**Background**

Small factories and warehouses move pallets between production, floor stores and low racks all day, often with one person walking behind a truck. They want a driverless pallet stacker that takes these trips over and works among people. The maker builds warehouse trucks, with its own sheet-metal and welding shop, and sells them to such sites.

**Goals**

- Carry and stack 1,500 kg, with the load's centre 600 mm from the fork face.
- Raise the forks to at least 2.7 m.
- Lift at 100 mm/s or more and travel at 1.5 m/s or more, both with the full load.
- Turn within a radius of 1.8 m.
- Recharge itself from empty in 2.5 hours.
- Let people in front of it or beside it stop it by hand and read its state.
- Allow the battery to be changed without a crane.

**Constraints**

- It passes doors 1,000 mm wide and 2,250 mm high, and is at most 2,200 mm long with its forks.
- It weighs at most 1,100 kg empty, because of goods lifts.
- Pallets are open below, 1,000 mm deep and 1,200 mm wide. Their entry is 100 mm high, with at least 600 mm between the outer blocks and a centre block of at most 150 mm.
- Floors are dry indoor concrete, sloping up to 2% where it stacks.
- The sites' chargers give 100 A at 24 V. Two sprung contacts, one 74 mm above the other and centred 226 mm above the floor, press on the truck's left side.
- It must satisfy ISO 3691-4 for driverless trucks.
- The maker builds 300 a year. That number carries no steel moulds or press dies, and its lathes take work up to 1 m long.

---

## What 1,500 kg at 600 mm asks for

The payload weighs 14.7 kN. A truck under 1,100 kg must hold it at a height that its own closed mast can't reach, and the forks must enter a 100 mm opening. The other hard case is the forks at full height, where the mast sections overlap least.

y runs along the truck toward the fork tips. The fork face is at y = 435, so the load's centre is at 1,035.

## Where the weight goes

| Choice | At the brief's limits | Result |
|---|---|---|
| Counterbalanced truck | With wheels 100 mm behind the fork face, 1,100 kg must sit 1,500 × 0.7 / 1,100 = 0.95 m behind them just to balance. Forks of 980 leave a body of only 1,220 mm | Out |
| Forks over two support legs | The leg rollers pivot at y = 1,070, 35 mm beyond the load's centre | Chosen; open-bottom pallets allow it |
| Single-stage mast | Rails at least 2.7 m tall, under a 2.25 m door | Out |
| Two-stage mast | The ram travels half the lift | Chosen |
| Two side rams | Two 42 mm bores for the area of one 60 mm bore, to clear a view that no driver needs | Out |
| One central ram | One barrel, two chains | Chosen |
| Two driven wheels, steered by speed difference | They turn about their own axle and drag the fixed leg rollers, over 1.2 m away, sideways | Out |
| One driven, steered wheel | Turned 90°, it swings the truck about the leg rollers | Chosen |

## A 3 m lift from a 1.8 m mast

The outer rails end at 1,835 mm and the inner ones at 1,812. A ram stroke of 1,460 raises the forks 2,920, from 87 to 3,007 mm.

The price is overlap. At full lift only 215 mm remain between the inner mast's foot rollers and the outer mast's head rollers. The payload's moment about the carriage chains is 14.7 kN × 0.684 m = 10.1 kN m, so each roller there takes 10.1 / (2 × 0.215) = 23 kN. On a 79.6 mm roller with 32 mm of contact that is 0.418 × √(23,400 × 210,000 / (32 × 39.8)) ≈ 820 MPa. The tracks that serve the last 700 mm of lift are therefore hardened to 42 HRC.

The carriage's top rollers leave the inner rails near full lift. The lower two pairs, 252 mm apart, then carry it, and ramps lead the top pair back in.

## The ram and its chains

With about 116 kg of carriage and 124 kg of inner mast, the ram needs (2 × 1,616 + 124) × 9.81 = 33 kN. A 60 mm bore gives that at 11.6 MPa. Relief at 15 MPa means 42 kN, and 15 × 60 / (2 × 5) = 90 MPa of hoop stress in the barrel.

Each chain carries 7.9 kN and breaks at 66.7. Threaded anchors even the two out and take up their wear.

The cylinder stands on a ball and pushes through a ball. A lug ties the barrel's head to the outer mast, so at full lift 1.63 m stand free between the lug and the upper ball. Taken as bare rod and pinned at both ends, that length buckles at π² × 210,000 × 201,300 / 1,631² = 157 kN, over three times the force at relief. In return the ram bends with the mast; I estimate up to 7 kN sideways on its guides.

## Forks that close over the legs

Each leg is 146 mm wide and each fork 155 inside, which leaves 4.5 mm a side. The fork has two 20 mm sides under a 6 mm top. In the shank, 73 mm deep, the payload gives 7.36 kN × 0.637 m / 35,500 mm³ = 132 MPa. The inside of the heel sees more, by estimate 195 MPa.

## One wheel that drives and steers

- **Traction:** 8 N m × 18 × 0.94 = 135 N m, or 1,180 N at the 230 mm wheel. Rolling at an assumed 2% takes 490 N. At 3,000 rpm the truck runs 2.0 m/s.
- **Braking:** the spring-applied brake gives 16 × 18 / 0.115 = 2.5 kN, or 1.0 m/s² laden. From 1.5 m/s that is 1.1 m plus reaction, inside a 3 m scanner field, if the drive tyre grips with 2.5 / (7.7 − 2) = 0.44; that is to be tested on the sites' concrete. From 2.0 m/s it is 2.0 m, or 2.5 m down a 2% slope, so the safety controller caps travel at 1.5 m/s.
- **Steering:** turning on the spot needs 0.7 × 7.7 kN × 75 / √8 mm = 143 N m, even if the wheel bears the whole front end. The servo gives 1.27 × 215 × 0.9 = 246 N m through a planetary reducer and ring gear. A four-point slewing ring carries the unit.
- **Casters:** springs put about 1 kN on each and leave the drive wheel its grip. After 2 mm they go solid and steady the body.
- **Leg rollers:** four, in rocking pairs, at about 4.2 kN each against 900 kg rated.

## Pieces and processes for 300 a year

| Pieces | Material | Process, and what it asks |
|---|---|---|
| Chassis, legs, mast ties, carriage, forks | S355; fork sides S690 | Laser-cut plate, welded; leg bores reamed after welding |
| Mast rails and lips | Mast steel 25MnV, listed as C45 | Sawn channel and bar; tracks hardened after welding |
| Barrel; rod | S355; C45, chromed | Sawn honed tube and ground bar; the rod is too long for the lathes, so its ball end screws in |
| Gland, piston | Cast iron | Turned |
| Leg axles and pivots | C45 | Turned, hardened, ground |
| Ring gear, steering pinion | 42CrMo4 | Turned, hobbed |
| Tub panels, bumper | S235 | Laser-cut, folded or rolled |
| Doors, lid, skirt, shelf | DC01, 2 mm | Laser-cut, folded |
| Hood, console, sensor pod shell | ABS | Vacuum-formed and routed; walls need draft |
| Charging block; its plates | Acetal; brass | Milled; laser-cut |

Motors, gearboxes, slewing ring, mast rollers, chains, power pack, battery, drives and sensors are bought.

## Power, sensing and moving leads

The 24 V, 210 Ah battery supplies up to 309 A through a 350 A fuse. The charging plates stay dead until the truck has docked.

A lidar above the closed mast navigates. A low safety scanner, a high scanner, the bumper's switch edge and three stop buttons reach the safety controller, which drops the main and pump contactors. It caps travel at 1.5 m/s, and at 0.3 m/s forks first or with the forks above 430 mm.

The steered motor's phase cables are clamped on both sides, with 430 mm free between the clamps. Pod cables run in a duct on a fixed rail. The carriage's cable runs over a sheave beside the chain, kept taut by a spring.

## Building it and getting back in

1. Weld and paint the frames; fit leg rollers, casters and the drive unit.
2. Slide the inner mast in from below, bolt the mast on, stand the cylinder up and lower the carriage in from above.
3. Fit crosshead, pulleys and chains, then tighten the barrel's lug so that it sits in line.
4. Fit pod, bumper, electrics and most looms, then battery, arch and covers with the remaining looms.

The doors lift off. Once unbolted and unplugged, the battery slides out on acetal strips to the left, onto a table.

## Check against the brief

Three changes asked for in this text, all for people's safety, are still missing from the model below: a safety scanner at the fork end, the guard against off-centre loads and the switches at the casters. Each one holds up its release.

| Target | Verdict |
|---|---|
| 1,500 kg at 600 mm | Static load met at the fork heels: 195 MPa against 690, or 298 on one fork with the load 100 mm off centre. Bending of legs and mast, and fatigue of heels and welds, aren't shown and have to be worked out; fork heels, leg roots and mast to be load-tested |
| Forks to 2.7 m | Met: 3,007 mm |
| Lift 100 mm/s laden | Met by calculation: 116 mm/s, if 64% of the 3 kW reaches the ram |
| Travel 1.5 m/s laden | Met by calculation: 2.0 m/s in reach, 1.5 under the cap |
| Turning radius 1.8 m | Met: about 1.62 m |
| Door, length | Met: 890 wide, 2,018 high, 1,955 long |
| 1,100 kg | Met: 995 kg |
| Charge in 2.5 h | 210 / (100 − 9) = 2.3 h at full current, with the converter drawing its 9 A; the taper at the end to be tested |
| Charger contacts | Heights met: plates 74 mm apart, centred at 226. Side open: they are on the left looking toward the forks, but on the right when it travels hood first. The buyer must say which is meant; if the latter, the block moves across |
| Hand stops and display | Met: one stop in front and one on each shoulder; a touchscreen faces forward and an amber lamp each side |
| Battery without a crane | Met: its 80 kg slide out 189 mm above the floor, at 80 × 9.81 × 0.25 = 200 N with an assumed friction of 0.25 |
| Pallet | Met in size: forks 87 high (entry 100), 575 over both (600), 185 between (block 150). That leaves 12.5 mm a side; whether the truck steers in that closely is to be tested |
| 2% slope when stacking | Missed for loads far off centre, otherwise to be tested. I estimate tipping at 5.2% with a centred load at full height, but 2.9% with it 100 mm off centre and 2% at about 140 mm |
| ISO 3691-4 | Missed at the fork end and, if shims stay in as the drive tyre wears, in braking; otherwise to be tested. The fork end has photocells but no safety scanner, so the truck only creeps forks first. A safety scanner must cover that end too, over the load's full width; how it sees past a pallet has to be worked out |
| 300 a year, no moulds or dies, 1 m lathes | Met: the processes above need no steel moulds or press dies, and the longest turned piece, a chain anchor, is 160 mm |

Weak spots, accepted where no change is named:

- Sideways stability depends on well-centred loads. Load cells at the left and right leg rollers and a tilt sensor must bar the lift when a load sits too far off; the tilt test sets the limit, and some pallets will be refused. How the cells fit the rocking rollers, and where their cables run, has to be worked out.
- A taller mast would ease the 215 mm overlap, but would push the lidar up toward the door head.
- In S355, a proof load of three times the rating might leave about 0.4 mm of set in the forks. Their sides are therefore of S690, which 3 × 195 = 585 MPa doesn't bring to yield; it costs preheated welds and wider bends.
- Shims above the casters must come out as the drive tyre wears. After 2 mm of wear the casters would rob the only braked wheel of its grip, so a switch at each must stop the truck before both go solid. How it trips surely within those 2 mm, and how it is wired, has to be worked out.
- Pallets with bottom boards across the entry can't be lifted.

design.py (build123d, millimetres) builds the pieces and their assembly, and ends with product, the parts list, where each made piece names the folder of its shop programs. Its other words: bodies: what moves as one, the first standing still; joins: how the copies of a body hold; joints: a tree, each at 0 in the pose drawn; stops: copies that meet at the end of a range; couples: gears, screws, belts and cables; rolls: how it runs on the floor; springs: their two ends; cables: drawn only; order: each copy with the way it comes from, and how far; show: about six seconds of the product at work; along: threaded on before the wire is fixed; carries: the load of its use; yearly: how many are made in a year; spec: the ratings, loads, sizes and flows of such a product; drives: what moves each axis; tools: tool points with their payload; harnesses: wires and cables with their ends, holds and runs, cut to length. Part 1 of 6:

FILE: design.py
"""Driverless pallet stacker for 1,500 kg: one steered drive wheel, a two-stage mast with a central ram, forks over two legs."""

import math
from contextlib import contextmanager
from functools import cache

from build123d import *


# x runs across, the hood points to -y and the forks to +y. Pairs are (from, to); a third number in a corner is its radius.
UP, DOWN, RIGHT, LEFT, REAR, FRONT = (0, 0, 1), (0, 0, -1), (1, 0, 0), (-1, 0, 0), (0, 1, 0), (0, -1, 0)
SIDES = (-1, 1)
CLEAR = {3: 3.4, 4: 4.5, 5: 5.5, 6: 6.6, 8: 9, 10: 11, 12: 13.5, 16: 17.5}  # ISO 273 medium
WELD_GAP = 0.2
BEARING_GRIP, HOUSING_GRIP = 0.01, 0.03  # seats k5 and M7; P7 in the chain pulleys
SEAM = 1.5  # between covers
DOWEL_D, DOWEL_SEAT = 10, 9.97  # pins m6, pressed
CLINCH_HOLE = {3: 4.2, 4: 5.4}
GROMMETS = {"Plate grommet": (32, 28, 20), "Bulkhead grommet": (36, 32, 25), "Shelf grommet": (25, 19, 2), "Leg grommet": (25, 19, 3),
            "Skirt grommet": (16, 12, 2), "Catch grommet": (14, 10, 3)}  # hole, bore and wall

# Chassis
HALF, KEEL = 380, 36
SIDE_T, SIDE_REAR, SIDE_TOP, POST_Y = 12, 267, 806, 201
INSIDE = HALF - SIDE_T
FRONT_WALL, REAR_WALL = (-46, -26), (200, 225)  # the two bulkheads
FRONT_WALL_TOP, EAR_X = 690, 342
FLOOR = (163, 183)
DECK, DECK_WELL_D = (228, 248), 268
DECK_WAYS, WAY_D = [(-100, -335), (-343, -79)], GROMMETS["Plate grommet"][0]  # cable ways
SEAT, SEAT_REAR = (22, 42), 345  # under the cylinder
PANEL_T, PANEL_REAR = 4, -29
TUB_CORNER, TUB_CREASE_X, TUB_NOSE, FACET_ANGLE = -279, 293, -374, 35
TUB_CREASE = (TUB_CREASE_X, TUB_CORNER - (HALF - TUB_CREASE_X) * math.tan(math.radians(FACET_ANGLE)))
RIM_Z, RIM_SLOPE = 253, 0.36  # the tub's rim rises toward the rear
PANEL_FOOT_Y, PANEL_SHOULDER, PANEL_TOP = -222, (-198, 774), 789
GRILLE, GRILLE_D, GRILLE_T, GRILLE_RINGS, GRILLE_SECTOR, VENT_W = (-126, 717), 70, 2, (11, 19, 27), 60, 4
VENT, VENT_STEP, VENT_RUN, VENTS = (-64, 386), (-30.5, -8.5), (-21, -46), 4
BATTERY_WAYS, HOSE_WAY, HOSE_DROP_Y = [(-340, 520), (-340, 572)], (336, 545), 150  # the battery slides out under its leads
REAR_WAYS, REAR_WAY_D = [(100, 695), (300, 740)], GROMMETS["Bulkhead grommet"][0]

# Legs and load rollers
FORK_X, LEG_GAP, LEG_T, LEG = 190, 96, 25, (19, 77)
LEG_TIP, LEG_PLATE_T, LEG_PLATE_END, LEG_TOP_PLATE = 1200, 8, 960, (366, 62)
LEG_ROOT_R, HAUNCH, SOLE_Y = 15, (385, 60), 180
LEG_WAY, LEG_WAY_D = (120, 98), 70
PIVOT, PIN_D = (1070, 48), 20
SLIDE_BUSH_D, AXLE_PLAY, AXLE_WAY_D, SPACER_TUBE, SPRING_PIN = 23, 0.02, 22, (20.4, 26), (4, 30)
ROLLER_D, ROLLER_W, ROLLER_PITCH = 80, 70, 102
ROCKER_T, ROCKER_R, SHIM_T, ROCKER_STOP_Y, ROCKER_STOP_D = 10, 22, 2, 28, 15

# Casters
CASTER = (265, -180)
CASTER_H, CASTER_D, CASTER_W, CASTER_TRAIL, CASTER_PLATE_T, CASTER_HOLES = 155, 125, 50, 35, 5, (30, 40)
CARRIER_T, POST_PITCH, POST_D, CASTER_TRAVEL = 16, 65, 20, 2  # a caster is solid once the body has rolled 0.75%
CASTER_PLATE, CASTER_SHIMS, CASTER_SHIM_T = (85, 100, 8), 5, 1  # the shims set that travel on the floor, and come out as the drive tyre wears
CARRIER_Z = CASTER_H + CASTER_SHIMS * CASTER_SHIM_T
GUIDE_H, GUIDE_FLANGE, GUIDE_SPIGOT, GUIDE_BUSH_L = 12, 40, 32, 20
SPRING_D, SPRING_WIRE, SPRING_COILS, SPRING_FREE = 44, 5, 4, 70  # a caster bears 1 kN, and leaves the drive wheel the rest
SPRING_L = DECK[0] - CARRIER_Z - CARRIER_T

# Drive and steering
DRIVE_Y, WHEEL_D, WHEEL_W, STEER_RANGE = -200, 230, 75, 120
HUB_FACE, WHEEL_WEB, STUD_R, STUDS = 28, 12, 40, 5
TRACTION_RATIO, STEER_RATIO = 18, 35
MODULE, GEAR_TEETH, PINION_TEETH, BACKLASH = 2, 123, 20, 0.15
PINION_X = -MODULE * (GEAR_TEETH + PINION_TEETH) / 2
GEAR, PINION, PINION_BORE, PINION_KEY = (285, 305), (283, 307), 16, 5
RING_BORE, RING_RACE, RING_D, RING_H, RING_STEP, RING_INNER_R, RING_OUTER_R = 180, 218, 262, 30, 5, 99, 121
DRIVE_PLATE, PILLAR, PILLAR_D, PILLAR_SPIGOT = (335, 355), (150, 110), 36, 20
PILOT_PLAY, RECESS_D = 0.04, RING_D + 0.16  # the three pilots set the steering mesh within 0.15
STOP_R, STOP_T, STOP_ANGLE, ZERO_R, LUG = (137, 163), 20, STEER_RANGE + 10, 141, (262, 274)
MOTOR_D, MOTOR_TOP, MOTOR_FLANGE_T, MOTOR_SCREW_R, MOTOR_SHAFT, MOTOR_KEY = 136, 470, 12, 77, 19, 6
BRAKE_H, BRAKE_SCREW_R, ENCODER_H, ENCODER_SCREW_R = 48, 56, 28, 35
REDUCER_H, REDUCER_HOLES, REDUCER_PILOT, SERVO_H, SERVO_HOLES, SERVO_SHAFT = 95, 32, 50, 110, 25, 14

# Mast
RAIL_W, RAIL_T = 110, 15
OUTER_X, OUTER_Y, OUTER_Z = (232, 282), 296, (LEG[1], 1835)
INNER_X, INNER_Y, INNER_Z = (185, 230), 299, (45, 1812)
STROKE = 1460
TIE_HALF, TIE_T, TOP_TIE = 270, 16, (1477, 1549)
BOLTED_TIES, BOLTED_TIE_H, MAST_BOLT_X, MAST_SWITCH_X = (215, 760), 80, (120, 246), 200
RAIL_EYE, PAD_D, PAD_SHANK, PAD_PLAY = (249, 1765), 28, (9.1, 10), 0.4
GUIDE_D, GUIDE_RING, GUIDE_HUB, HUB_SPIGOT, SIDE_ROLLER, SIDE_CREST = 79.6, (1.5, 35.5), (52, 34), 35, (26, 18), 36.8
FOOT_ROLLER_Z, FORK_ROLLERS, ROLLER_NOTCH = 118, (70, 322, 500), 88
LIP_W, LIP_Y, LIP_Z, LIP_BEVELS = 35, (261, 277), (162, INNER_Z[1]), (9, 5)  # a K weld with a root face of 2
TRACK_LEAD = (2, 12)  # ramps for the carriage's top rollers as they come back into the rails
HARD_OUTER, HARD_INNER, HARD_LIP = (1200, 1640), (1300, INNER_Z[1]), (270, 710)  # tracks of the lift's last 700 mm
TRACK_HRC, TRACK_DEPTH = 42, 2  # first yield at 1,900 MPa of line contact, against 830 with the rated load at full lift
JOURNAL, PULLEY_BEARING = 30, (62, 24)  # bearing 3206
CLIP_GROOVE, CLIP_T = (28.6, 1.6), 1.5  # DIN 471 for a shaft of 30
FOOT_TIE_T, FOOT_TIE, FOOT_TIE_DIP = 6, (96, 138), 38
HEAD_TIE_T, HEAD_TIE_FRONT, HEAD_TIE_SCREW = 20, 230, (222, 47)
DUCT_Y, DUCT_Z, DUCT_H, DUCT_T = (290, 328), (830, 1660), 22, 1.5

# Lift cylinder and chains
RAM_Y, BARREL_D, CAP_D, BORE, ROD_D = 304, 70, 76, 60, 45
BARREL, COLLAR_H, COLLAR_SOCKET, GLAND_FLANGE, GLAND_THREAD = (72, 1593), 41, 8, 6, (64, 2)
BASE_D, BASE_SOCKET = 88, 14  # the barrel's 4 mm fillet lies on the socket's rim, 15 mm from the port's face
BASE_LIFT, FOOT_R, FOOT_H, FOOT_SCREW_X, FOOT_SCREW_WAY, FOOT_SCREW_WELL = 2, 25, 8, 28, 12, (20, 7)
PORT_Z, PORT, PORT_FACE, PORT_SEAL = 58, (16.66, 1.337), (26, 3), (17.28, 19.63, 23.8, 2.03)  # port G3/8 to ISO 1179-1
PISTON_H, PISTON_SOCKET, PISTON_STUD, SEAL_GROOVE = 78, 30, 15, (50, 7.2)  # the long piston is the stop tube
PISTON_PLAY, WEAR_RING, WEAR_RING_Z, WEAR_RING_SLIT, WEAR_RING_PLAY = 0.8, (55, 15.2), 4, 2.5, 0.15
PISTON_Z = BARREL[0]
ROD_TOP, BALL_R, BALL_Z, BALL_NECK = 1644, 15, 1676, 18
CROSSHEAD, CROSSHEAD_Z, CROSSHEAD_SCREW_Y = (55, 70), (1650, 1792), 20
CROSSHEAD_POCKET, POCKET_DEPTH, CROSSHEAD_SLOT, CROSSHEAD_EYE = (43, 126, 5.5), 3, (24, 20), (4, 20, 10)
PULLEY_X, PULLEY_Z, PULLEY_D, PULLEY_W, PULLEY_DISH, TREAD_D, TREAD_W, AXLE_D = 56, 1726, 112, 38, (68, 88, 5), 79, 26, 36
CHAIN_R, CHAIN_H, CHAIN_W, CHAIN_PITCH, LINK_T = 47, 15, 23, 15.875, 4.9  # leaf chain BL544 (ISO 4347 LH1044): its plates lie in pairs
ANCHOR_D, ANCHOR_HEAD, ANCHOR_SLOT, ANCHOR_PIN, KEEPER_PIN = 26, 36, (5.2, 18), (6, 28.5), (SPRING_PIN[0], 6)
ANCHOR_STEMS, ANCHOR_LIFTS = (124, 72), (66, 22)  # at mast and carriage: together they take up 60 mm, 3.3% of a chain
ANCHOR_T, ANCHOR_BAR_Z, ANCHOR_BAR_WAY, BARREL_WAY = 20, 146, 108, 80
LUG_BORE, LUG_D, LUG_T, LUG_SCREW, LUG_SCREW_WAY, LUG_WASHER = 71, 92, 15, (26, 256), 12, (8.4, 21, 4)
SHEAVE_D, SHEAVE_W, SHEAVE_HUB, SHEAVE_BORE, SHEAVE_GROOVE, FORK_CABLE_X, FORK_CABLE_D = 104, 8, (22, 1.8), 10.2, 5, 80, 4.2
TAKE_UP, TAKE_UP_D, TAKE_UP_WIRE, TAKE_UP_FREE, TAKE_UP_L = (86, 1485), 12, 1, 49, 58  # the fork cable's spring
WIRE_AT, WIRE_BOX_H, WIRE_BOX_SCREWS = (83, 325), 62, [(61, 268), (95, 268)]  # height encoder

# Carriage and forks
FORK_W, FORK_TOP, FORK_T, FORK_SIDE_T, FORK_LOW = 195, 87, 6, 20, 19
FORK_TIP, FORK_TAPER_Y, FORK_TAPER, NOSE_Y = 1415, 1255, 19, (1392, 1404)
FORK_KNEE, FORK_RISE = (640, 25), (35, 48)  # the underside rises from the heel, to these heights at the taper and the tip
FORK_WINDOW, FORK_EYE = (74, 170), (1322, 1384, 24)
CARRIAGE_Y, CARRIAGE_HALF, CARRIAGE_TOP = (400, 425), 235, 520
SHANK_Y, SHANK_TOP, HEEL, HEEL_R = (362, 435), 170, (382, 39), 40  # the heel sees 195 MPa at rated load
CHEEK_X, CHEEK_FRONT, CHEEK_NOTCH_R = (158, 178), (255, 266), 30
CONDUIT_X, CONDUIT_D, CONDUIT_Y = 148, 8, (412, 1230)
TIP_EYE_Z, PALLET_EYE_Z, FORK_BOX, MAST_BOX = 62, 112, (104, 186), (128, 1499)

# Bridge and pod
BRACKET_T, BRACKET = 20, [(164, 1837, 3), (164, 1777), (283, 1702), (340, 1702, 3), (340, 1837, 3)]
BRACKET_SCREW, BRACKET_WELL = (317, 1793), (20, 12)
BRACKET_PIN, BRACKET_SLOT = (BRACKET_SCREW[0], 1722), (10.2, 12)  # keeps the bridge from tipping about its screws
BRIDGE_GAP, BRIDGE_SHIM_W = 3, 44  # shims of 1 to 5 fill what the two weldments leave of this gap
BRIDGE_HALF = OUTER_X[1] + BRIDGE_GAP
BEAM, BEAM_T, BEAM_Y, BEAM_Z = 50, 5, 192, 1807
BEAM_TOP = BEAM_Z + BEAM / 2
BEAM_SLOT, POD_SCREW_X = (110, 80, 26), 45
POD_T, POD_DRAFT, POD_EDGE = 3, 3, 8
POD_HALF, POD_Y, POD_CORNER_Y, POD_NOSE_X = 181, (23, 225), 115, 52
POD_Z, POD_EAVE, POD_RIDGE_X = (1798, 1968), 1906, 86
POD_WINDOW, POD_WINDOW_Z, POD_SIDE_SCREW = (78, 20), 1908, (146, 1822)
POD_FLOOR_T, POD_POSTS, POD_POST_H = 4, [(-60, 62), (60, 62), (-60, 130), (60, 130)], 55
POD_VENT, POD_VENT_Y = (48, 16), 114
STAND_T = 3
STAND_TOP = POD_Z[0] + POD_FLOOR_T + POD_POST_H + STAND_T
LIDAR_Y, LIDAR_TOP, LIDAR_D, LIDAR_CAP_D, LIDAR_SCREW_X = 100, 2018, 70, 96, 28
CAMERA_Y, CAMERA_SCREW_X, HIGH_SCANNER_Y, HIGH_SCANNER_SCREW_X = 49, 8, 78, 20

# Hood
HOOD_T, HOOD_EDGE, HOOD_DRAFT, HOOD_REAR, BLEND = 4, 9, 1.5, -38, 5
HOOD_NOSE, HOOD_PLAN_R, HOOD_SIDE_R = (-372, 200), 1300, 2900  # the front is crowned both ways
FACET, FACET_R = (-278, 130), 5760
HOOD_TOP, HOOD_FALL, SHOULDER = 847, 6.5, (345, 820)
BAND_H, BAND_DEPTH, BAND_SLOPE = 56, 6, 22
RECESS, RECESS_DEPTH = [(122, 483, 30), (190, 780)], 10
NOTCH, NOTCH_REAR = [(232, 725, 18), (276, 870)], -222
OPENING = [(256, NOTCH_REAR), (298, -100)]
LEDGE_SCREWS = [(140, -245), (140, -280)]
CATCH, CATCH_BLOCK, CATCH_T, CATCH_SCREWS = (313, -280, 308), (300, 335, -285, 24), 3, [(303, -254), (323, -254)]  # ball studs at the hood's foot
BUFFER, BUFFER_D = (316, -104), 20  # under the stop buttons' shoulders
SHOULDER_STOP_Y, BLUE_LAMP, BLUE_LAMP_LEAN, BLUE_LAMP_SIZE, BLUE_LAMP_STUDS = -128, (338, 612), 3.5, (176, 36), 60

# Console
CONSOLE_T, CONSOLE_R, CONSOLE_NOSE, CONSOLE_Z, CONSOLE_CREASE, CONSOLE_LEAN, CONSOLE_FALL = 3, 1000, -318, (728, 848), 797, 17, 3.4
DESK, DESK_ANGLE, DESK_HALF, SILL_HOLE = (-296, 754), 55, 150, (8, 738)
TRAY, TRAY_SIZE, TRAY_FLOOR, TRAY_SCREW_Y = (120, -140), (170, 76), 831, -122
BUTTON_PLATE, BUTTON_PLATE_T, BUTTON_PLATE_AT, BUTTON_SCREW_X = (256, 88), 5, 50, 117
BUTTON_X, BUTTON_PITCH, BUTTON_HOLE = -35, 38, 22.3  # IEC 60947-5-1
BUTTONS = [(BUTTON_X + k * BUTTON_PITCH, s * BUTTON_PITCH / 2) for s in (1, -1) for k in range(4)]
MUSHROOM_X, MUSHROOM_SCREW_Y, DESK_WINDOW, DESK_WINDOW_Y = -78, 27, (204, 43, 8.5), -266

# Arch and screen
ARCH_X, ARCH_Y, ARCH_WALL, SKIN_T = (307, 337), (-81, -31), 3, 2
ARCH_SHOULDER, ARCH_APEX, ARCH_R = 1227, 1305, 1900
SCREEN_PANEL, SCREEN, SCREEN_Z, SCREEN_GLASS, SCREEN_BODY, VESA = (910, 1186), (402, 245), 1048, (355, 200), (380, 224), 100  # VESA 100
AMBER_Z, AMBER_SIZE, AMBER_SCREWS, LEG_CABLE_Z = 1068, (46, 92, 28), 34, 960
TOP_RAIL, TOP_RAIL_SCREWS = (786, 798), (351, 367)
STAY_T, STAY_W, STAY_Y = 6, 30, -135

# Battery bay
DOOR_Y, DOOR_TOP, DOOR_R, DOOR_FLANGE, LOCK_Z, LOCK_HOLE = (-24, 199), 807.2, 25, 27, 776, 19.2
DOOR_PINS, DOOR_PIN_HOLE, DOOR_RIB, DOOR_RIB_Z = [(358, -4), (358, 179)], 7, (40, 14), (200, 615)
LID_Y, LID_LOW, LID_TOP, LID_TONGUE = (-36, 199), 808, 848, 330
LID_SCREWS, AERIAL = [(250, -18), (250, 213)], (100, 80)
BATTERY, BATTERY_Y, BATTERY_FOOT, BATTERY_BOLTS = (630, 196, 310), 85, 5, [(331, 30), (331, 90)]
SLIDE_L, SLIDE_W, SLIDE_T, SLIDE_LIP, SLIDE_SINK, SLIDE_SCREWS = 620, 40, 6, (5, 15), 0.5, [(-280, -24), (0, -24), (280, -24)]
BATTERY_Z, SLIDE_Y = FLOOR[1] + SLIDE_T, BATTERY[1] / 2 + 1 + SLIDE_LIP[0]
PLUG, PLUG_AT, PLUG_DEPTH, PLUG_PITCH = (33, 70, 108), (-150, 20, 546 - BATTERY_Z), 32, 35  # Anderson SB350, pulled toward the left door
BATTERY_DATA = (-280, 70)
SHELF_Z, SHELF_LIP, SHELF_SCREW, SHELF_WAYS = 642, 30, (235, 660), [(-240, 130), (-232, 173)]
SHELF_PLAY, SHELF_REST, SHELF_REST_SCREW = 3, (40, 30, 12), (280, 181)
BOARD, BOARD_AT, BOARD_T, BOARD_HOLES, BOARD_POST = (140, 100), (-5, 86), 1.6, (64, 44), 10

# Charging block
BLOCK, BLOCK_AT, BLOCK_R, BLOCK_CHAMFER = (170, 153, 23), (-131, 226), 16, 4
CONTACT, CONTACT_PITCH, CONTACT_SCREW, CONTACT_R = (140, 40, 6), 37, 54, 3.5
BUSH_D, BUSH_FLANGE = 12, (18, 2)  # current and clamping force pass through brass, not through the block
BLOCK_SCREW, BLOCK_WELL, BLOCK_GROOVE = (58, 66), (8, 8), (7, 4, 2)

# Skirt and bumper
SKIRT = [(378, -286), (374, -326), (322, -364), (225, -388), (126, -403), (74, -448)]
LEDGE, LEDGE_ANGLE, SKIRT_LAND = (-286, 242), 27, 3.5
SLOT_Z, SLOT_H, SLOT_END, BROW_END = 124, 32, 24, 20
SCANNER_Y, SCANNER_SCREW_X, TUB_WINDOW, NOSE_HOLE = -411, 22, (220, 84, 104), (45, 99)
BUMPER, BUMPER_Z, EDGE_DEPTH, RIM_T = [(445, -15), (445, -360, 60), (150, -540, 60)], (38, 68), 22, 3
APRON, APRON_SLOT = (41, 47), ((285, -404), 130, 16)
NOSE_LUG, NOSE_LUG_T, NOSE_SCREWS = (120, 175, -391), 12, [(132, -380), (162, -378)]  # the bumper's front hangs on the tub
ANGLE_T, ANGLE_Y, ANGLE_TOP, ANGLE_FOOT, ANGLE_BOLTS, ANGLE_BOLT_Z, ANGLE_SCREW_X = 4, (-181, -33), 86, 36, (-144, -55), 74, 24

# Bought electrics: width, height and depth, then the unit's middle on its plate
POWER_PLATE, POWER_PLATE_T = ((-312, 175), (368, 686)), 6
POWER_PLATE_SCREWS = [(-295, 490), (-302, 674), (162, 674), (-95, 380)]
CONTACTOR = (56, 44, 50)
POWER_UNITS = {"Fuse block": ((180, 60, 50), (-190, 640)), "Return bar": ((176, 26, 30), (-215, 400)),
               "Charge contactor": (CONTACTOR, (-275, 555)), "Pump contactor": (CONTACTOR, (-195, 555)), "Main contactor": (CONTACTOR, (-115, 555)),
               "Traction drive": ((150, 100, 50), (70, 612)), "Steering drive": ((130, 60, 30), (-120, 470)),
               "Pump controller": ((90, 110, 50), (125, 441))}
SHELF_UNITS = {"Converter": ((80, 130, 40), (-310, 86)), "Safety controller": ((100, 150, 55), (-160, 86)),
               "Computer": ((110, 170, 55), (150, 86)), "Radio": ((60, 100, 30), (330, 70))}
UNIT_EAR, UNIT_EAR_T, TERMINAL_H, TERMINAL_STUD, TIE_MOUNT_H = 7, 5, 6, 12, 5
BUS_W, BUS_T = 20, 4  # copper links where the studs stand too close for cable lugs
CLAMP, CLAMP_GROOVE, PHASE_PITCH = (56, 16, 10), (10, 4.3), 20  # two halves squeeze the three motor cables by 0.3
MOTOR_CLAMP, DRIVE_CLAMP, MOTOR_BOX_Z = (0, -72, 452), (-35, 28), (372, 412)


# ---------------------------------------------------------------- features that many pieces share

CUT = Mode.SUBTRACT
BASE = (Align.CENTER, Align.CENTER, Align.MIN)


def sin(angle):
    return math.sin(math.radians(angle))


def cos(angle):
    return math.cos(math.radians(angle))


def tan(angle):
    return math.tan(math.radians(angle))


def span(pair):
    return pair[1] - pair[0]


def mid(pair):
    return (pair[0] + pair[1]) / 2


def both(points):
    """The points, then their mirror images in reverse order."""
    return [*points, *[(-p[0], *p[1:]) for p in reversed(points)]]


def corners(u, v, at=(0, 0)):
    return [(at[0] + s * u, at[1] + t * v) for s in SIDES for t in SIDES]


def circle_of(radius, count, start=0):
    return [(radius * cos(start + 360 * k / count), radius * sin(start + 360 * k / count)) for k in range(count)]


def seat(at, way=UP):
    """A place whose z points along the way, and whose y points up if it can."""
    return Plane(at, x_dir=RIGHT if abs(Vector(way).Z) > 0.99 else Vector(UP).cross(Vector(way)), z_dir=way).location


def shifted(points, by, closed=False):
    """A path moved sideways to its left; its corner radii follow."""
    flat, out = [Vector(*p[:2]) for p in points], []
    for k, here in enumerate(flat):
        before = (here - flat[k - 1] if k or closed else flat[1] - here).normalized()
        after = (flat[(k + 1) % len(flat)] - here).normalized() if k < len(flat) - 1 or closed else before
        middle = before + after
        moved = here + Vector(-middle.Y, middle.X) * (by / (1 + before.dot(after)))
        out.append((moved.X, moved.Y, *[r - by * math.copysign(1, before.cross(after).Z) for r in points[k][2:]]))
    return out


def profile(points, mode=Mode.ADD):
    """Sketch: a closed outline with its corner radii."""
    if sum(a[0] * b[1] - a[1] * b[0] for a, b in zip(points, [*points[1:], points[0]])) < 0:
        points = points[::-1]
    face = Face(Wire.make_polygon([p[:2] for p in points]))
    for u, v, radius in (p for p in points if len(p) > 2):
        face = face.fillet_2d(radius, [face.vertices().sort_by_distance((u, v, 0))[0]])
    add(face if face.normal_at().Z > 0 else -face, mode=mode)


def strip(points, thickness, radius):
    """Sketch: the section of a bent sheet that lies left of the path, with this inside radius where a corner names none."""
    middle = shifted([p[:2] for p in points], thickness / 2)
    middle[1:-1] = [(*m, (*p[2:], radius)[0] + thickness / 2) for m, p in zip(middle[1:-1], points[1:-1])]
    profile(shifted(middle, -thickness / 2) + shifted(middle, thickness / 2)[::-1])


def panel(u, v, radius=0, mode=Mode.ADD):
    """Sketch: a rectangle between two pairs."""
    with Locations((mid(u), mid(v))):
        if radius:
            RectangleRounded(abs(span(u)), abs(span(v)), radius, mode=mode)
        else:
            Rectangle(abs(span(u)), abs(span(v)), mode=mode)


def holes(d, points):
    """Sketch: round holes."""
    with Locations(*points):
        Circle(d / 2, mode=CUT)


def block(x, y, z, mode=Mode.ADD):
    with Locations((mid(x), mid(y), mid(z))):
        Box(abs(span(x)), abs(span(y)), abs(span(z)), mode=mode)


def boss(d, length, points=((0, 0, 0),), way=UP, mode=Mode.ADD):
    """Round bosses that start at the points."""
    with Locations(*[seat(p, way) for p in points]):
        Cylinder(d / 2, length, align=BASE, mode=mode)


def disc(d, z, mode=Mode.ADD):
    boss(d, span(z), [(0, 0, z[0])], mode=mode)


def taper(d, z, mode=Mode.ADD):
    """A cone between two diameters at two heights."""
    with Locations((0, 0, z[0])):
        Cone(d[0] / 2, d[1] / 2, span(z), align=BASE, mode=mode)


def hexagon(flats, z, mode=Mode.ADD):
    add(Solid.extrude(Face(Wire.make_polygon([(*p, z[0]) for p in circle_of(flats / 2 / cos(30), 6)])), (0, 0, span(z))), mode=mode)


def bores(d, depth, points, way):
    boss(d, depth, points, way, CUT)


PITCH = {3: 0.5, 4: 0.7, 5: 0.8, 6: 1, 8: 1.25, 10: 1.5, 12: 1.75, 16: 2}  # ISO 261 coarse
CORE = {3: 2.5, 4: 3.3, 5: 4.2, 6: 5, 8: 6.8, 10: 8.5, 12: 10.2, 16: 14}
RUN_OUT, DRILL_POINT = 3, 118  # pitches drilled past a blind thread; degrees


def drilled(d, depth, points, way):
    """Blind holes that end in the drill's point."""
    bores(d, depth, points, way)
    with Locations(*[seat(Vector(p) + Vector(way) * depth, way) for p in points]):
        Cone(d / 2, 0, d / 2 / tan(DRILL_POINT / 2), align=BASE, mode=CUT)


def tapped(d, depth, points, way):
    """Blind threads with their core holes."""
    drilled(CORE[d], depth + RUN_OUT * PITCH[d], points, way)
    bores(d, depth, points, way)


def trim(at, normal, inset=0):
    """Takes away what lies beyond a plane, and a skin of this thickness before it."""
    split(bisect_by=Plane(at, z_dir=normal).offset(-inset), keep=Keep.BOTTOM)


def involute(teeth):
    """Sketch: a spur gear of 20 degrees with a tooth on +x."""
    pitch_r = MODULE * teeth / 2
    base_r, root_r, tip_r = pitch_r * cos(20), pitch_r - 1.25 * MODULE, pitch_r + MODULE
    start_r = max(base_r, root_r)

    def flank(radius, tooth, side):
        roll = math.acos(base_r / max(radius, base_r))
        half = (math.pi * MODULE / 2 - BACKLASH) / 2 / pitch_r + tan(20) - math.radians(20) - math.tan(roll) + roll
        return Vector(radius, 0).rotate(Axis.Z, 360 * tooth / teeth + side * math.degrees(half))

    lines = []
    for k in range(teeth):
        for side in SIDES:
            lines.append(Edge.make_three_point_arc(*[flank(r, k, side) for r in (start_r, pitch_r, tip_r)]))
            if root_r < start_r:
                lines.append(Edge.make_line(flank(root_r, k, side), flank(start_r, k, side)))
        lines += [Edge.make_line(flank(tip_r, k, -1), flank(tip_r, k, 1)), Edge.make_line(flank(root_r, k, 1), flank(root_r, k + 1, -1))]
    face = Face(Wire.combine(lines)[0])
    add(face if face.normal_at().Z > 0 else -face)


def mirrored(piece):
    with BuildPart() as other:
        add(piece.mirror(Plane.YZ))
    return other.part


def creases(builder, hollow=True):
    """The inside, or else the outside edges at which faces meet at 30 degrees and more."""
    normals = {}
    for face in builder.faces():
        for edge in (e for e in face.edges() if e.length > 0.01):
            normals.setdefault(edge, []).append(face.normal_at(edge @ 0.5))
    return [e for e, n in normals.items() if n[0].get_angle(n[-1]) > 30 and builder.part.is_inside(e @ 0.5 + (n[0] - n[-1]) * 0.3) == hollow]


def end_edges(builder):
    levels = builder.edges().filter_by(GeomType.CIRCLE).group_by(Axis.Z)
    return levels[0] + levels[-1]


# ---------------------------------------------------------------- chassis

LEG_BARS = [side * FORK_X + k * (LEG_GAP + LEG_T) / 2 for side in SIDES for k in SIDES]
MAST_BOLTS = [(side * x, z) for z in BOLTED_TIES for side in SIDES for x in MAST_BOLT_X]
PACK, PACK_BOLTS = (270, -135, 545), (-25, 25)  # middle of the power pack's valve block
POSTS = [(side * CASTER[0], CASTER[1] + k * POST_PITCH) for side in SIDES for k in SIDES]
PILLARS = corners(*PILLAR, (0, DRIVE_Y))
SLIDES = [Pos(0, BATTERY_Y, FLOOR[1]) * Rot(0, 0, turn) * Pos(0, SLIDE_Y) for turn in (0, 180)]
TUB_INSIDE = HALF - PANEL_T


@cache
def make_rear_bulkhead():
    with BuildPart() as wall:
        with BuildSketch(Plane.XZ):
            profile(both([(INSIDE, KEEL), (INSIDE, SIDE_TOP), (LID_TONGUE, LID_TOP - SKIN_T)]))
            for x in LEG_BARS:
                panel((x - LEG_T / 2 - WELD_GAP, x + LEG_T / 2 + WELD_GAP), (0, FLOOR[0]), mode=CUT)
            panel((-24, 24), (0, PORT_Z + 36), 20, CUT)  # for the hose
            holes(CLEAR[16], MAST_BOLTS)
            holes(REAR_WAY_D, REAR_WAYS + both([(MAST_SWITCH_X, BOLTED_TIES[0])]))
        extrude(amount=-span(REAR_WALL))
        bores(6, span(REAR_WALL), [(x, 0, z) for x, z in both([SHELF_SCREW])], REAR)
        tapped(6, 12, both([(LID_SCREWS[1][0], LID_SCREWS[1][1] - REAR_WALL[0], LID_TOP - SKIN_T)]), DOWN)
    return wall.part


@cache
def make_front_bulkhead():
    with BuildPart() as wall:
        with BuildSketch(Plane.XZ):
            profile(both([(TUB_INSIDE, KEEL), (TUB_INSIDE, TOP_RAIL[0]), (EAR_X, TOP_RAIL[0]), (EAR_X, FRONT_WALL_TOP, 15)]))
            holes(WAY_D, [*BATTERY_WAYS, HOSE_WAY])
            holes(CLEAR[10], [(PACK[0] + x, PACK[2]) for x in PACK_BOLTS])
            holes(6, POWER_PLATE_SCREWS + both([SHELF_SCREW]))
        extrude(amount=-span(FRONT_WALL))
        tapped(8, 16, both([(x, span(FRONT_WALL) / 2, TOP_RAIL[0]) for x in TOP_RAIL_SCREWS]), DOWN)
    return wall.part


@cache
def make_side_plate():
    with BuildPart() as plate:
        with BuildSketch(Plane.YZ):
            profile([(FRONT_WALL[1], KEEL), (SIDE_REAR, KEEL, 3), (SIDE_REAR, SIDE_TOP, 3), (POST_Y, SIDE_TOP), (POST_Y, FLOOR[1], 1.5), (FRONT_WALL[1], FLOOR[1])])
        extrude(amount=SIDE_T / 2, both=True)
    return plate.part


@cache
def make_battery_floor():
    with BuildPart() as plate:
        with BuildSketch():
            panel((-INSIDE, INSIDE), (FRONT_WALL[1], REAR_WALL[0]))
            holes(WAY_D, [(HOSE_WAY[0], HOSE_DROP_Y)])
            holes(8, both(BATTERY_BOLTS))
            holes(6, [tuple((at * Pos(*p)).position)[:2] for at in SLIDES for p in SLIDE_SCREWS])
            holes(DOOR_PIN_HOLE, both(DOOR_PINS))
        extrude(amount=span(FLOOR))
    return plate.part


def leg_bar(root):
    """root: where the bar's top edge starts to rise to the bulkhead, and the radius there."""
    low, top = LEG
    with BuildPart() as bar:
        with BuildSketch(Plane.YZ):
            profile([(FRONT_WALL[1], KEEL), (SOLE_Y - 40, KEEL), (SOLE_Y, low), (LEG_TIP - 50, low), (LEG_TIP, low + 18, 8), (LEG_TIP, top - 15, 8),
                     (LEG_TIP - 30, top), (root[0], top, root[1]), (REAR_WALL[1], FLOOR[0]), (FRONT_WALL[1], FLOOR[0])])
            holes(LEG_WAY_D, [LEG_WAY])
            holes(PIN_D, [PIVOT])
            holes(DOWEL_SEAT, [(PIVOT[0] + ROCKER_STOP_Y, PIVOT[1])])
            holes(AXLE_WAY_D, [(PIVOT[0] + k * ROLLER_PITCH / 2, ROLLER_D / 2) for k in SIDES])  # a worn roller's axle is pushed out here
        extrude(amount=LEG_T / 2, both=True)
        bores(8, top - PIVOT[1], [(0, PIVOT[0], top)], DOWN)
    return bar.part


@cache
def make_leg_bar():
    """The outer bar of a leg, on which the mast stands."""
    return leg_bar((REAR_WALL[1], LEG_ROOT_R))


@cache
def make_haunched_bar():
    """The inner bar of a leg."""
    return leg_bar(HAUNCH)


def leg_plate(start):
    with BuildPart() as plate:
        with BuildSketch():
            panel((-LEG_GAP / 2, LEG_GAP / 2), (start - LEG_PLATE_END, 0))
        extrude(amount=LEG_PLATE_T)
    return plate.part


@cache
def make_leg_sole():
    return leg_plate(SOLE_Y)


@cache
def make_leg_lid():
    return leg_plate(LEG_TOP_PLATE[0])


def seat_blank():
    half = FORK_X - LEG_GAP / 2 - LEG_T
    with BuildPart() as plate:
        with BuildSketch():
            panel((-half, half), (REAR_WALL[1], SEAT_REAR))
            holes(FOOT_SCREW_WAY, both([(FOOT_SCREW_X, RAM_Y)]))
            holes(6, WIRE_BOX_SCREWS)
        extrude(amount=span(SEAT))
    return plate.part


@cache
def make_cylinder_seat():
    with BuildPart() as plate:
        add(seat_blank())
        with Locations((0, RAM_Y, span(SEAT) - FOOT_H + FOOT_R)):
            Sphere(FOOT_R, mode=CUT)
        bores(*FOOT_SCREW_WELL, both([(FOOT_SCREW_X, RAM_Y, 0)]), UP)
    return plate.part


@cache
def make_deck():
    with BuildPart() as deck:
        with BuildSketch():
            plan = tub_plan(PANEL_T + WELD_GAP / 2, FRONT_WALL[0])
            profile([(*p, 8) if k in (1, 5) else p for k, p in enumerate(plan)])
            holes(DECK_WELL_D, [(0, DRIVE_Y)])
            holes(WAY_D, DECK_WAYS)
            holes(GUIDE_SPIGOT + 2 * WELD_GAP, POSTS)
            holes(PILLAR_SPIGOT + 2 * WELD_GAP, PILLARS)
            holes(6, both(CATCH_SCREWS))
        extrude(amount=span(DECK))
    return deck.part


FAN_HOLES = 71.5 / 2  # of an 80 mm fan
GRILLE_STUDS = [(GRILLE[0] + s * FAN_HOLES, GRILLE[1] + s * FAN_HOLES) for s in SIDES]
CONTACT_SCREWS = corners(CONTACT_SCREW, CONTACT_PITCH, BLOCK_AT)


@cache
def make_right_side_panel():
    facet = Plane((HALF, TUB_CORNER, 0), x_dir=(-cos(FACET_ANGLE), -sin(FACET_ANGLE), 0), z_dir=(-sin(FACET_ANGLE), cos(FACET_ANGLE), 0))
    with BuildPart() as side:
        with BuildSketch(Plane.XY.offset(KEEL)):
            strip([(TUB_CREASE[0] + 0.7, TUB_CREASE[1] + 0.7 * tan(FACET_ANGLE)), (HALF, TUB_CORNER), (HALF, PANEL_REAR)], PANEL_T, PANEL_T)
        extrude(amount=PANEL_TOP)
        with BuildSketch(Plane.YZ.offset(HALF)):
            level = rim_z(TUB_CORNER)
            profile([(TUB_CORNER - 3, level), (TUB_CORNER + 8, level), *panel_edge(TUB_CORNER, 0)[1:], (0, 900), (TUB_CORNER - 3, 900)])
            with Locations(*[(VENT[0] + k * VENT_STEP[0] + VENT_RUN[0] / 2, VENT[1] + k * VENT_STEP[1] + VENT_RUN[1] / 2) for k in range(VENTS)]):
                SlotCenterToCenter(math.hypot(*VENT_RUN), VENT_W, rotation=math.degrees(math.atan2(VENT_RUN[1], VENT_RUN[0])))
            with Locations(GRILLE):
                Circle(GRILLE_RINGS[-1] + VENT_W)
        extrude(amount=-20, mode=CUT)
        with BuildSketch(facet):
            profile([(0, level), (4, level), (130, rim_z(TUB_CORNER - 130 * sin(FACET_ANGLE))), (130, 900), (0, 900)])
        extrude(amount=10, both=True, mode=CUT)
        bores(CLEAR[8], PANEL_T, [(HALF, y, ANGLE_BOLT_Z) for y in ANGLE_BOLTS], LEFT)
    return side.part


@cache
def make_left_side_panel():
    with BuildPart() as side:
        add(make_right_side_panel().mirror(Plane.YZ))
        bores(24, PANEL_T, [(-HALF, *p) for p in CONTACT_SCREWS], RIGHT)  # round the contacts' posts
        bores(4, PANEL_T, [(-HALF, *p) for p in corners(*BLOCK_SCREW, BLOCK_AT)], RIGHT)
    return side.part


@cache
def make_grille():
    with BuildPart() as grille:
        with BuildSketch():
            Circle(GRILLE_D / 2)
            holes(2 * VENT_W, [(0, 0)])
            for radius in GRILLE_RINGS:
                web = math.degrees(VENT_W / radius)
                arcs = [(-GRILLE_SECTOR, GRILLE_SECTOR)] if radius == GRILLE_RINGS[0] else [(-GRILLE_SECTOR, -web), (web, GRILLE_SECTOR)]
                for middle in (90, 270):
                    for start, stop_at in arcs:
                        SlotArc(Edge.make_circle(radius, start_angle=middle + start, end_angle=middle + stop_at), VENT_W, mode=CUT)
        extrude(amount=GRILLE_T)
    return grille.part


@cache
def make_tub_front():
    (x, y), apex = TUB_CREASE, tub_plan(0, 0)[3]
    end = (x - 0.75, y - 0.75 * (y - apex[1]) / x)
    width, height, z = TUB_WINDOW
    with BuildPart() as front:
        with BuildSketch(Plane.XY.offset(KEEL)):
            strip([(-end[0], end[1]), (0, apex[1], apex[2] - PANEL_T), end], PANEL_T, PANEL_T)
        extrude(amount=rim_z(y) - KEEL)
        with BuildSketch(Plane.XZ):
            with Locations((0, RIM_Z + apex[2] / RIM_SLOPE)):
                Circle(apex[2] / RIM_SLOPE)
        extrude(amount=400, mode=CUT)
        for depth in (0, 20):  # the window's sides are square to the rolled sheet
            with BuildSketch(Plane.XZ.offset(-TUB_NOSE + 2 - depth)), Locations((0, z)):
                RectangleRounded(width * (1 - depth / apex[2]), height, 12)
        loft(ruled=True, mode=CUT)
    return front.part


@cache
def make_bumper_lug():
    inner, outer, front = NOSE_LUG
    with BuildPart() as lug:
        with BuildSketch():
            profile([(inner, TUB_CREASE[1]), (inner, front, 4), (outer, front, 4), (outer, TUB_CREASE[1])])
            profile(tub_plan(-WELD_GAP / 2, 0), CUT)
            holes(6, NOSE_SCREWS)
        extrude(amount=NOSE_LUG_T / 2, both=True)
    return lug.part


@cache
def make_shelf_rest():
    width, depth, height = SHELF_REST
    with BuildPart() as rest:
        block((-width / 2, width / 2), (-depth, 0), (-height, 0))
        bores(6, height, [(0, SHELF_REST_SCREW[1] - REAR_WALL[0], 0)], DOWN)
    return rest.part


@cache
def make_drive_pillar():
    height = DRIVE_PLATE[0] - DECK[1]
    with BuildPart() as pillar:
        disc(PILLAR_D, (0, height))
        disc(PILLAR_SPIGOT, (-8, 0))
        chamfer(end_edges(pillar), 1)
        tapped(12, 24, [(0, 0, height)], DOWN)
    return pillar.part


# ---------------------------------------------------------------- running gear


ROCKER_X, AXLE_DROP = ROLLER_W / 2 + SHIM_T + ROCKER_T / 2, ROLLER_D / 2 - PIVOT[1]


def rocker_blank():
    with BuildPart() as plate:
        with BuildSketch(Plane.YZ):
            end, top = ROLLER_PITCH / 2 + ROCKER_R, AXLE_DROP + ROCKER_R
            profile(both([(ROCKER_STOP_Y - 8, ROCKER_R + 1, 20), (ROCKER_STOP_Y + 16, top, 10), (end, top, 18), (end, AXLE_DROP - ROCKER_R, 18)]))
            holes(SLIDE_BUSH_D, [(0, 0)])
            holes(PIN_D, both([(ROLLER_PITCH / 2, AXLE_DROP)]))
            holes(ROCKER_STOP_D, [(ROCKER_STOP_Y, 0)])
        extrude(amount=ROCKER_T / 2, both=True)
    return plate.part


@cache
def make_rocker():
    with BuildPart() as rocker:
        add(rocker_blank())
        bores(SPRING_PIN[0], 2 * ROCKER_R, [(0, k * ROLLER_PITCH / 2, AXLE_DROP + ROCKER_R) for k in SIDES], DOWN)
    return rocker.part


def ground_pin(d, length):
    with BuildPart() as pin:
        Cylinder(d / 2, length)
        chamfer(end_edges(pin), 1)
    return pin.part


@cache
def make_roller_axle():
    """It stands still under its load, so it slides through bearings and rockers (g6), and two spring pins keep it."""
    with BuildPart() as axle:
        add(ground_pin(PIN_D - AXLE_PLAY, 2 * ROCKER_X + ROCKER_T))
        bores(SPRING_PIN[0], PIN_D, [(0, PIN_D / 2, k * ROCKER_X) for k in SIDES], FRONT)
    return axle.part


@cache
def make_roller_spacer():
    with BuildPart() as tube:
        Cylinder(SPACER_TUBE[1] / 2, ROLLER_W - 2 * ROLLER_BEARING[1])
        Hole(SPACER_TUBE[0] / 2)
        chamfer(end_edges(tube), 0.3)
    return tube.part


PIN_GROOVE_D, PIN_GROOVES = 18, [(side * (LEG_GAP + LEG_T) / 2 - 4.5, side * (LEG_GAP + LEG_T) / 2 + 4.5) for side in SIDES]


@cache
def make_pivot_pin():
    with BuildPart() as pin:
        add(ground_pin(PIN_D - 0.05, LEG_GAP + 2 * LEG_T))
        for z in PIN_GROOVES:  # for the set screws
            disc(PIN_D, z, CUT)
            disc(PIN_GROOVE_D, z)
    return pin.part

@cache
def make_caster_carrier():
    with BuildPart() as carrier:
        with BuildSketch():
            RectangleRounded(2 * CASTER_HOLES[0] + 30, 2 * POST_PITCH + SPRING_D + 4, 8)
            holes(8, corners(*CASTER_HOLES))
            holes(CLEAR[12], [(0, k * POST_PITCH) for k in SIDES])  # the posts find their guides before their nuts are tightened
        extrude(amount=CARRIER_T)
    return carrier.part


@cache
def make_caster_shim():
    with BuildPart() as shim:
        with BuildSketch():
            RectangleRounded(*CASTER_PLATE)
            holes(CLEAR[8], corners(*CASTER_HOLES))
        extrude(amount=CASTER_SHIM_T)
    return shim.part


POST_L, POST_HEAD, POST_FLATS, POST_RELIEF = SPRING_L + span(DECK) + GUIDE_H, (28, 8), 22, (9.4, 3)
POST_STEM, POST_PLAY, GUIDE_FOOT = CARRIER_T + 15, 0.06, CASTER_TRAVEL - SPRING_L - span(DECK)


@cache
def make_caster_post():
    with BuildPart() as post:
        disc(12, (-POST_STEM, -POST_RELIEF[1]))
        disc(POST_RELIEF[0], (-POST_RELIEF[1], 0))
        disc(POST_D - POST_PLAY, (0, POST_L))
        disc(POST_HEAD[0], (POST_L, POST_L + POST_HEAD[1]))
        chamfer(end_edges(post), 1)
        for side in SIDES:
            block((-POST_D, POST_D), (side * POST_FLATS / 2, side * POST_D), (POST_L, POST_L + POST_HEAD[1]), CUT)
    return post.part


@cache
def make_caster_guide():
    with BuildPart() as guide:
        disc(GUIDE_FLANGE, (0, GUIDE_H))
        disc(GUIDE_SPIGOT, (GUIDE_FOOT, 0))  # its end is the carrier's upper stop
        disc(SLIDE_BUSH_D, (GUIDE_FOOT, GUIDE_H), CUT)  # reamed in the welded deck
        chamfer(end_edges(guide), 0.5)
    return guide.part


# ---------------------------------------------------------------- drive and steering

RING_SCREWS, PLATE_SCREWS = circle_of(RING_INNER_R, 8, 22.5), circle_of(RING_OUTER_R, 6, 30)
REDUCER_SCREWS, MOTOR_SCREWS = corners(REDUCER_HOLES, REDUCER_HOLES), circle_of(MOTOR_SCREW_R, 4, 45)
PINION_KEYWAY = PINION_BORE / 2 + 2.3  # DIN 6885


def drive_plate_blank():
    with BuildPart() as plate:
        with BuildSketch():
            panel((PINION_X - 48, PILLAR[0] + 22), (-RING_D / 2 - 8, RING_D / 2 + 8), 35)
            with Locations((0, -RING_D / 2)):
                Circle(26)  # carries the zero switch
            holes(RING_BORE + 4, [(0, 0)])
            holes(REDUCER_PILOT - 3, [(PINION_X, 0)])
            holes(CLEAR[10], PLATE_SCREWS)
            holes(6, [(PINION_X + x, y) for x, y in REDUCER_SCREWS])
            holes(12, [(0, -ZERO_R)])
        extrude(amount=span(DRIVE_PLATE))
    return plate.part


@cache
def make_drive_plate():
    """The seats of slewing ring and reducer are cut in one set-up: they give the steering mesh its centres."""
    with BuildPart() as plate:
        add(drive_plate_blank())
        disc(RECESS_D, (0, RING_STEP), CUT)
        Cone(RECESS_D / 2 + 0.5, RECESS_D / 2, 0.5, align=BASE, mode=CUT)
        bores(REDUCER_PILOT + PILOT_PLAY, span(DRIVE_PLATE), [(PINION_X, 0, 0)], UP)
        bores(CLEAR[12], span(DRIVE_PLATE), [(*p, 0) for p in corners(*PILLAR)], UP)
    return plate.part


@cache
def make_steering_stop():
    with BuildPart() as stop_block:
        block((-STOP_T / 2, STOP_T / 2), (-span(STOP_R), 0), (0, LUG[1] - DECK[1] - 1))
    return stop_block.part


@cache
def make_ring_gear():
    with BuildPart() as gear:
        with BuildSketch():
            involute(GEAR_TEETH)
            holes(RING_BORE, [(0, 0)])
            holes(CLEAR[8], RING_SCREWS)
        extrude(amount=span(GEAR))
        taper((RING_BORE + 2, RING_BORE), (0, 1), CUT)
    return gear.part


@cache
def make_steering_pinion():
    with BuildPart() as pinion:
        with BuildSketch():
            involute(PINION_TEETH)
            holes(PINION_BORE, [(0, 0)])
            panel((0, PINION_KEYWAY), (-PINION_KEY / 2, PINION_KEY / 2), mode=CUT)
        extrude(amount=span(PINION))
    return pinion.part


# ---------------------------------------------------------------- mast

OUTER_FRONT, INNER_REAR = OUTER_Y - RAIL_W / 2, INNER_Y + RAIL_W / 2
CHAIN_Y = (RAM_Y - CHAIN_R, RAM_Y + CHAIN_R)
MAST_BOX_SCREWS = [(MAST_BOX[0] + 33, MAST_BOX[1] + k * 12) for k in SIDES]
HEAD_ROLLER = BRACKET_SCREW  # the bridge is screwed to this roller's hub


def channel(depth, length):
    """A rolled channel, its back on x = 0 and open toward -x."""
    with BuildSketch() as section:
        panel((-depth, 0), (-RAIL_W / 2, RAIL_W / 2))
        panel((-depth, -RAIL_T), (RAIL_T - RAIL_W / 2, RAIL_W / 2 - RAIL_T), mode=CUT)
    extrude(section.sketch, amount=length)


@cache
def make_right_outer_rail():
    top = span(OUTER_Z)
    with BuildPart() as rail:
        channel(span(OUTER_X), top)
        block((-span(OUTER_X), -RAIL_T), (0, RAIL_W), (top - ROLLER_NOTCH, top), CUT)  # for the head roller
        bores(HUB_SPIGOT, RAIL_T, [(0, HEAD_ROLLER[0] - OUTER_Y, HEAD_ROLLER[1] - OUTER_Z[0])], LEFT)
        bores(DOWEL_SEAT, RAIL_T, [(0, BRACKET_PIN[0] - OUTER_Y, BRACKET_PIN[1] - OUTER_Z[0])], LEFT)
        bores(CLEAR[8], RAIL_T, [(RAIL_EYE[0] - OUTER_X[1], -RAIL_W / 2, RAIL_EYE[1] - OUTER_Z[0])], REAR)  # for the wear pad
    return rail.part


@cache
def make_left_outer_rail():
    return mirrored(make_right_outer_rail())


@cache
def make_right_inner_rail():
    with BuildPart() as rail:
        channel(span(INNER_X), span(INNER_Z))
        with BuildSketch(Plane.YZ.offset(-RAIL_T)):
            profile(both([(RAIL_W / 2 - RAIL_T, span(INNER_Z) - TRACK_LEAD[1]), (RAIL_W / 2 - RAIL_T + TRACK_LEAD[0], span(INNER_Z))]))
        extrude(amount=-span(INNER_X), mode=CUT)
        bores(HUB_SPIGOT, RAIL_T, [(0, OUTER_Y - INNER_Y, FOOT_ROLLER_Z - INNER_Z[0])], LEFT)
        tapped(8, 18, [(HEAD_TIE_SCREW[0] - INNER_X[1], k * HEAD_TIE_SCREW[1], span(INNER_Z)) for k in SIDES], DOWN)
    return rail.part


@cache
def make_left_inner_rail():
    return mirrored(make_right_inner_rail())


LIP_SECTION = [(x - LIP_W / 2, y - mid(LIP_Y)) for x, y in [(LIP_BEVELS[0], LIP_Y[0]), (LIP_W, LIP_Y[0]), (LIP_W, LIP_Y[1]), (LIP_BEVELS[1], LIP_Y[1]),
                                                           (0, LIP_Y[1] - LIP_BEVELS[1]), (0, LIP_Y[0] + LIP_BEVELS[0])]]


@cache
def make_rail_lip():
    """The head roller's track. Both bevels are welded full, the root ground out between them, and the faces dressed flush."""
    with BuildPart() as lip:
        with BuildSketch():
            profile(LIP_SECTION)
        extrude(amount=span(LIP_Z))
    return lip.part


@cache
def make_wear_pad():
    """Stands before the lip, so that the unladen mast can't rock forward."""
    with BuildPart() as pad:
        disc(PAD_D, (0, LIP_Y[0] - OUTER_FRONT - RAIL_T - PAD_PLAY))
        disc(PAD_SHANK[0], (-PAD_SHANK[1], 0))
        chamfer(end_edges(pad), 1.5)
    return pad.part


@cache
def make_cross_tie():
    with BuildPart() as tie:
        with BuildSketch(Plane.XZ):
            panel((-TIE_HALF, TIE_HALF), (0, span(TOP_TIE)))
        extrude(amount=TIE_T)
        tapped(5, 10, [(x, 0, z - TOP_TIE[0]) for x, z in (*MAST_BOX_SCREWS, TAKE_UP)], FRONT)
    return tie.part


@cache
def make_bolted_tie():
    with BuildPart() as tie:
        with BuildSketch(Plane.XZ):
            Rectangle(2 * TIE_HALF, BOLTED_TIE_H)
            holes(16, both([(x, 0) for x in MAST_BOLT_X]))
            holes(12, both([(MAST_SWITCH_X, 0)]))
        extrude(amount=TIE_T)
    return tie.part


@cache
def make_anchor_plate():
    with BuildPart() as plate:
        with BuildSketch():
            profile(both([(PULLEY_X + 19, OUTER_FRONT), (PULLEY_X + 19, OUTER_FRONT + 40, 12)]))
            holes(BARREL_WAY, [(0, RAM_Y)])
            holes(17, both([(PULLEY_X, CHAIN_Y[0])]))
            holes(8, both([LUG_SCREW]))
        extrude(amount=ANCHOR_T)
    return plate.part


@cache
def make_foot_tie():
    low, top = FOOT_TIE
    with BuildPart() as tie:
        with BuildSketch(Plane.XZ):  # it dips under the chain anchors
            profile(both([(92, low - FOOT_TIE_DIP, 10), (112, low, 5), (INNER_X[1] - 6, low), (INNER_X[1] - 6, top), (108, top, 10), (72, top - FOOT_TIE_DIP, 10)]))
        extrude(amount=-FOOT_TIE_T)
    return tie.part


HEAD_TIE_SCREWS = corners(*HEAD_TIE_SCREW, (0, INNER_Y))
CROSSHEAD_SCREWS = [(0, k * CROSSHEAD_SCREW_Y) for k in SIDES]


@cache
def make_head_tie():
    """Notched for the carriage's cheeks and top rollers, which leave the rails at the end of the lift."""
    track = (INNER_Y - RAIL_W / 2 + RAIL_T - TRACK_LEAD[0], INNER_REAR - RAIL_T + TRACK_LEAD[0])
    (inner, outer), web, front = (CHEEK_X[0] - 3, CHEEK_X[1] + 3), INNER_X[1] - RAIL_T + 0.5, CHEEK_FRONT[1] - 2
    with BuildPart() as tie:
        with BuildSketch():
            profile(both([(INNER_X[1], HEAD_TIE_FRONT, 3), (INNER_X[1], INNER_REAR, 3), (outer, INNER_REAR), (outer, track[1]), (web, track[1], 3), (web, track[0], 3),
                          (CHEEK_X[1], track[0], 3), (CHEEK_X[1] - 4, front), (inner, front, 3), (inner, INNER_REAR, 3)]))
            holes(CLEAR[10], [(0, RAM_Y + y) for _, y in CROSSHEAD_SCREWS])
            holes(CLEAR[8], HEAD_TIE_SCREWS)
        extrude(amount=HEAD_TIE_T)
    return tie.part


@cache
def make_cable_duct():
    with BuildPart() as duct:
        with BuildSketch():
            strip([(0, DUCT_Y[0]), (DUCT_H, DUCT_Y[0]), (DUCT_H, DUCT_Y[1]), (0, DUCT_Y[1])], DUCT_T, DUCT_T)
        extrude(amount=span(DUCT_Z))
    return duct.part


# ---------------------------------------------------------------- lift cylinder, pulleys and chain anchors

# The cylinder stands between two balls, and its lug holds the barrel's head to the outer mast: it buckles at 257 kN, six times the force at relief
ROD_Z = (PISTON_Z + PISTON_H - PISTON_SOCKET, ROD_TOP)
PORT_CORE, PORT_DEPTH, PORT_THREAD, OILWAY, OIL_POCKET = 15.25, 48, 18, 10, (48, 2)
PORT_Y = RAM_Y - BASE_D / 2 + PORT_FACE[1]
VALVE_L = 16
GLAND_FOOT, GLAND_RELIEF, GLAND_PILOT, GLAND_PINS = PISTON_Z + PISTON_H + STROKE - BARREL[1], 4, (66, 5), 32
ROD_BUSH, WIPER, PISTON_SEAL, PISTON_PINS = (50, 20), (55, 7, 10), 32, 16
BARREL_LEAD, COLLAR_LEAD, BREATHER_Z, BREATHER = (60.9, 1.7), (60.4, 2.5), 11, (9.73, 0.907)  # lead-ins of 15 degrees for the seal; G1/8
ROD_CONE, ROD_END_STUD, ROD_END_RELIEF, TOMMY_D = (42, 4), 20, (9.4, 3), 6


@cache
def make_barrel():
    top = span(BARREL)
    with BuildPart() as barrel:
        disc(BARREL_D, (0, top))
        disc(BORE, (0, top), CUT)
        taper((BORE, BARREL_LEAD[0]), (top - BARREL_LEAD[1], top), CUT)
    return barrel.part


@cache
def make_cylinder_base():
    floor, mouth = BARREL[0] - SEAT[1], [(0, -BASE_D / 2, PORT_Z - SEAT[1])]
    with BuildPart() as base:
        with Locations((0, 0, FOOT_R - FOOT_H)):
            Sphere(FOOT_R)
        trim((0, 0, BASE_LIFT), UP)
        disc(BASE_D, (BASE_LIFT, floor + BASE_SOCKET))
        disc(BARREL_D + 0.1, (floor, floor + BASE_SOCKET), CUT)
        chamfer(base.edges().group_by(Axis.Z)[-1], 0.5)
        drilled(PORT_CORE, PORT_DEPTH, mouth, REAR)
        bores(PORT[0], PORT_THREAD, mouth, REAR)
        bores(*PORT_FACE, mouth, REAR)  # spot face for the bonded seal
        disc(OILWAY, (mouth[0][2], floor), CUT)
        bores(*OIL_POCKET, [(0, 0, floor)], DOWN)  # lets the oil under the seated piston
        tapped(8, 15, both([(FOOT_SCREW_X, 0, BASE_LIFT)]), UP)
    return base.part
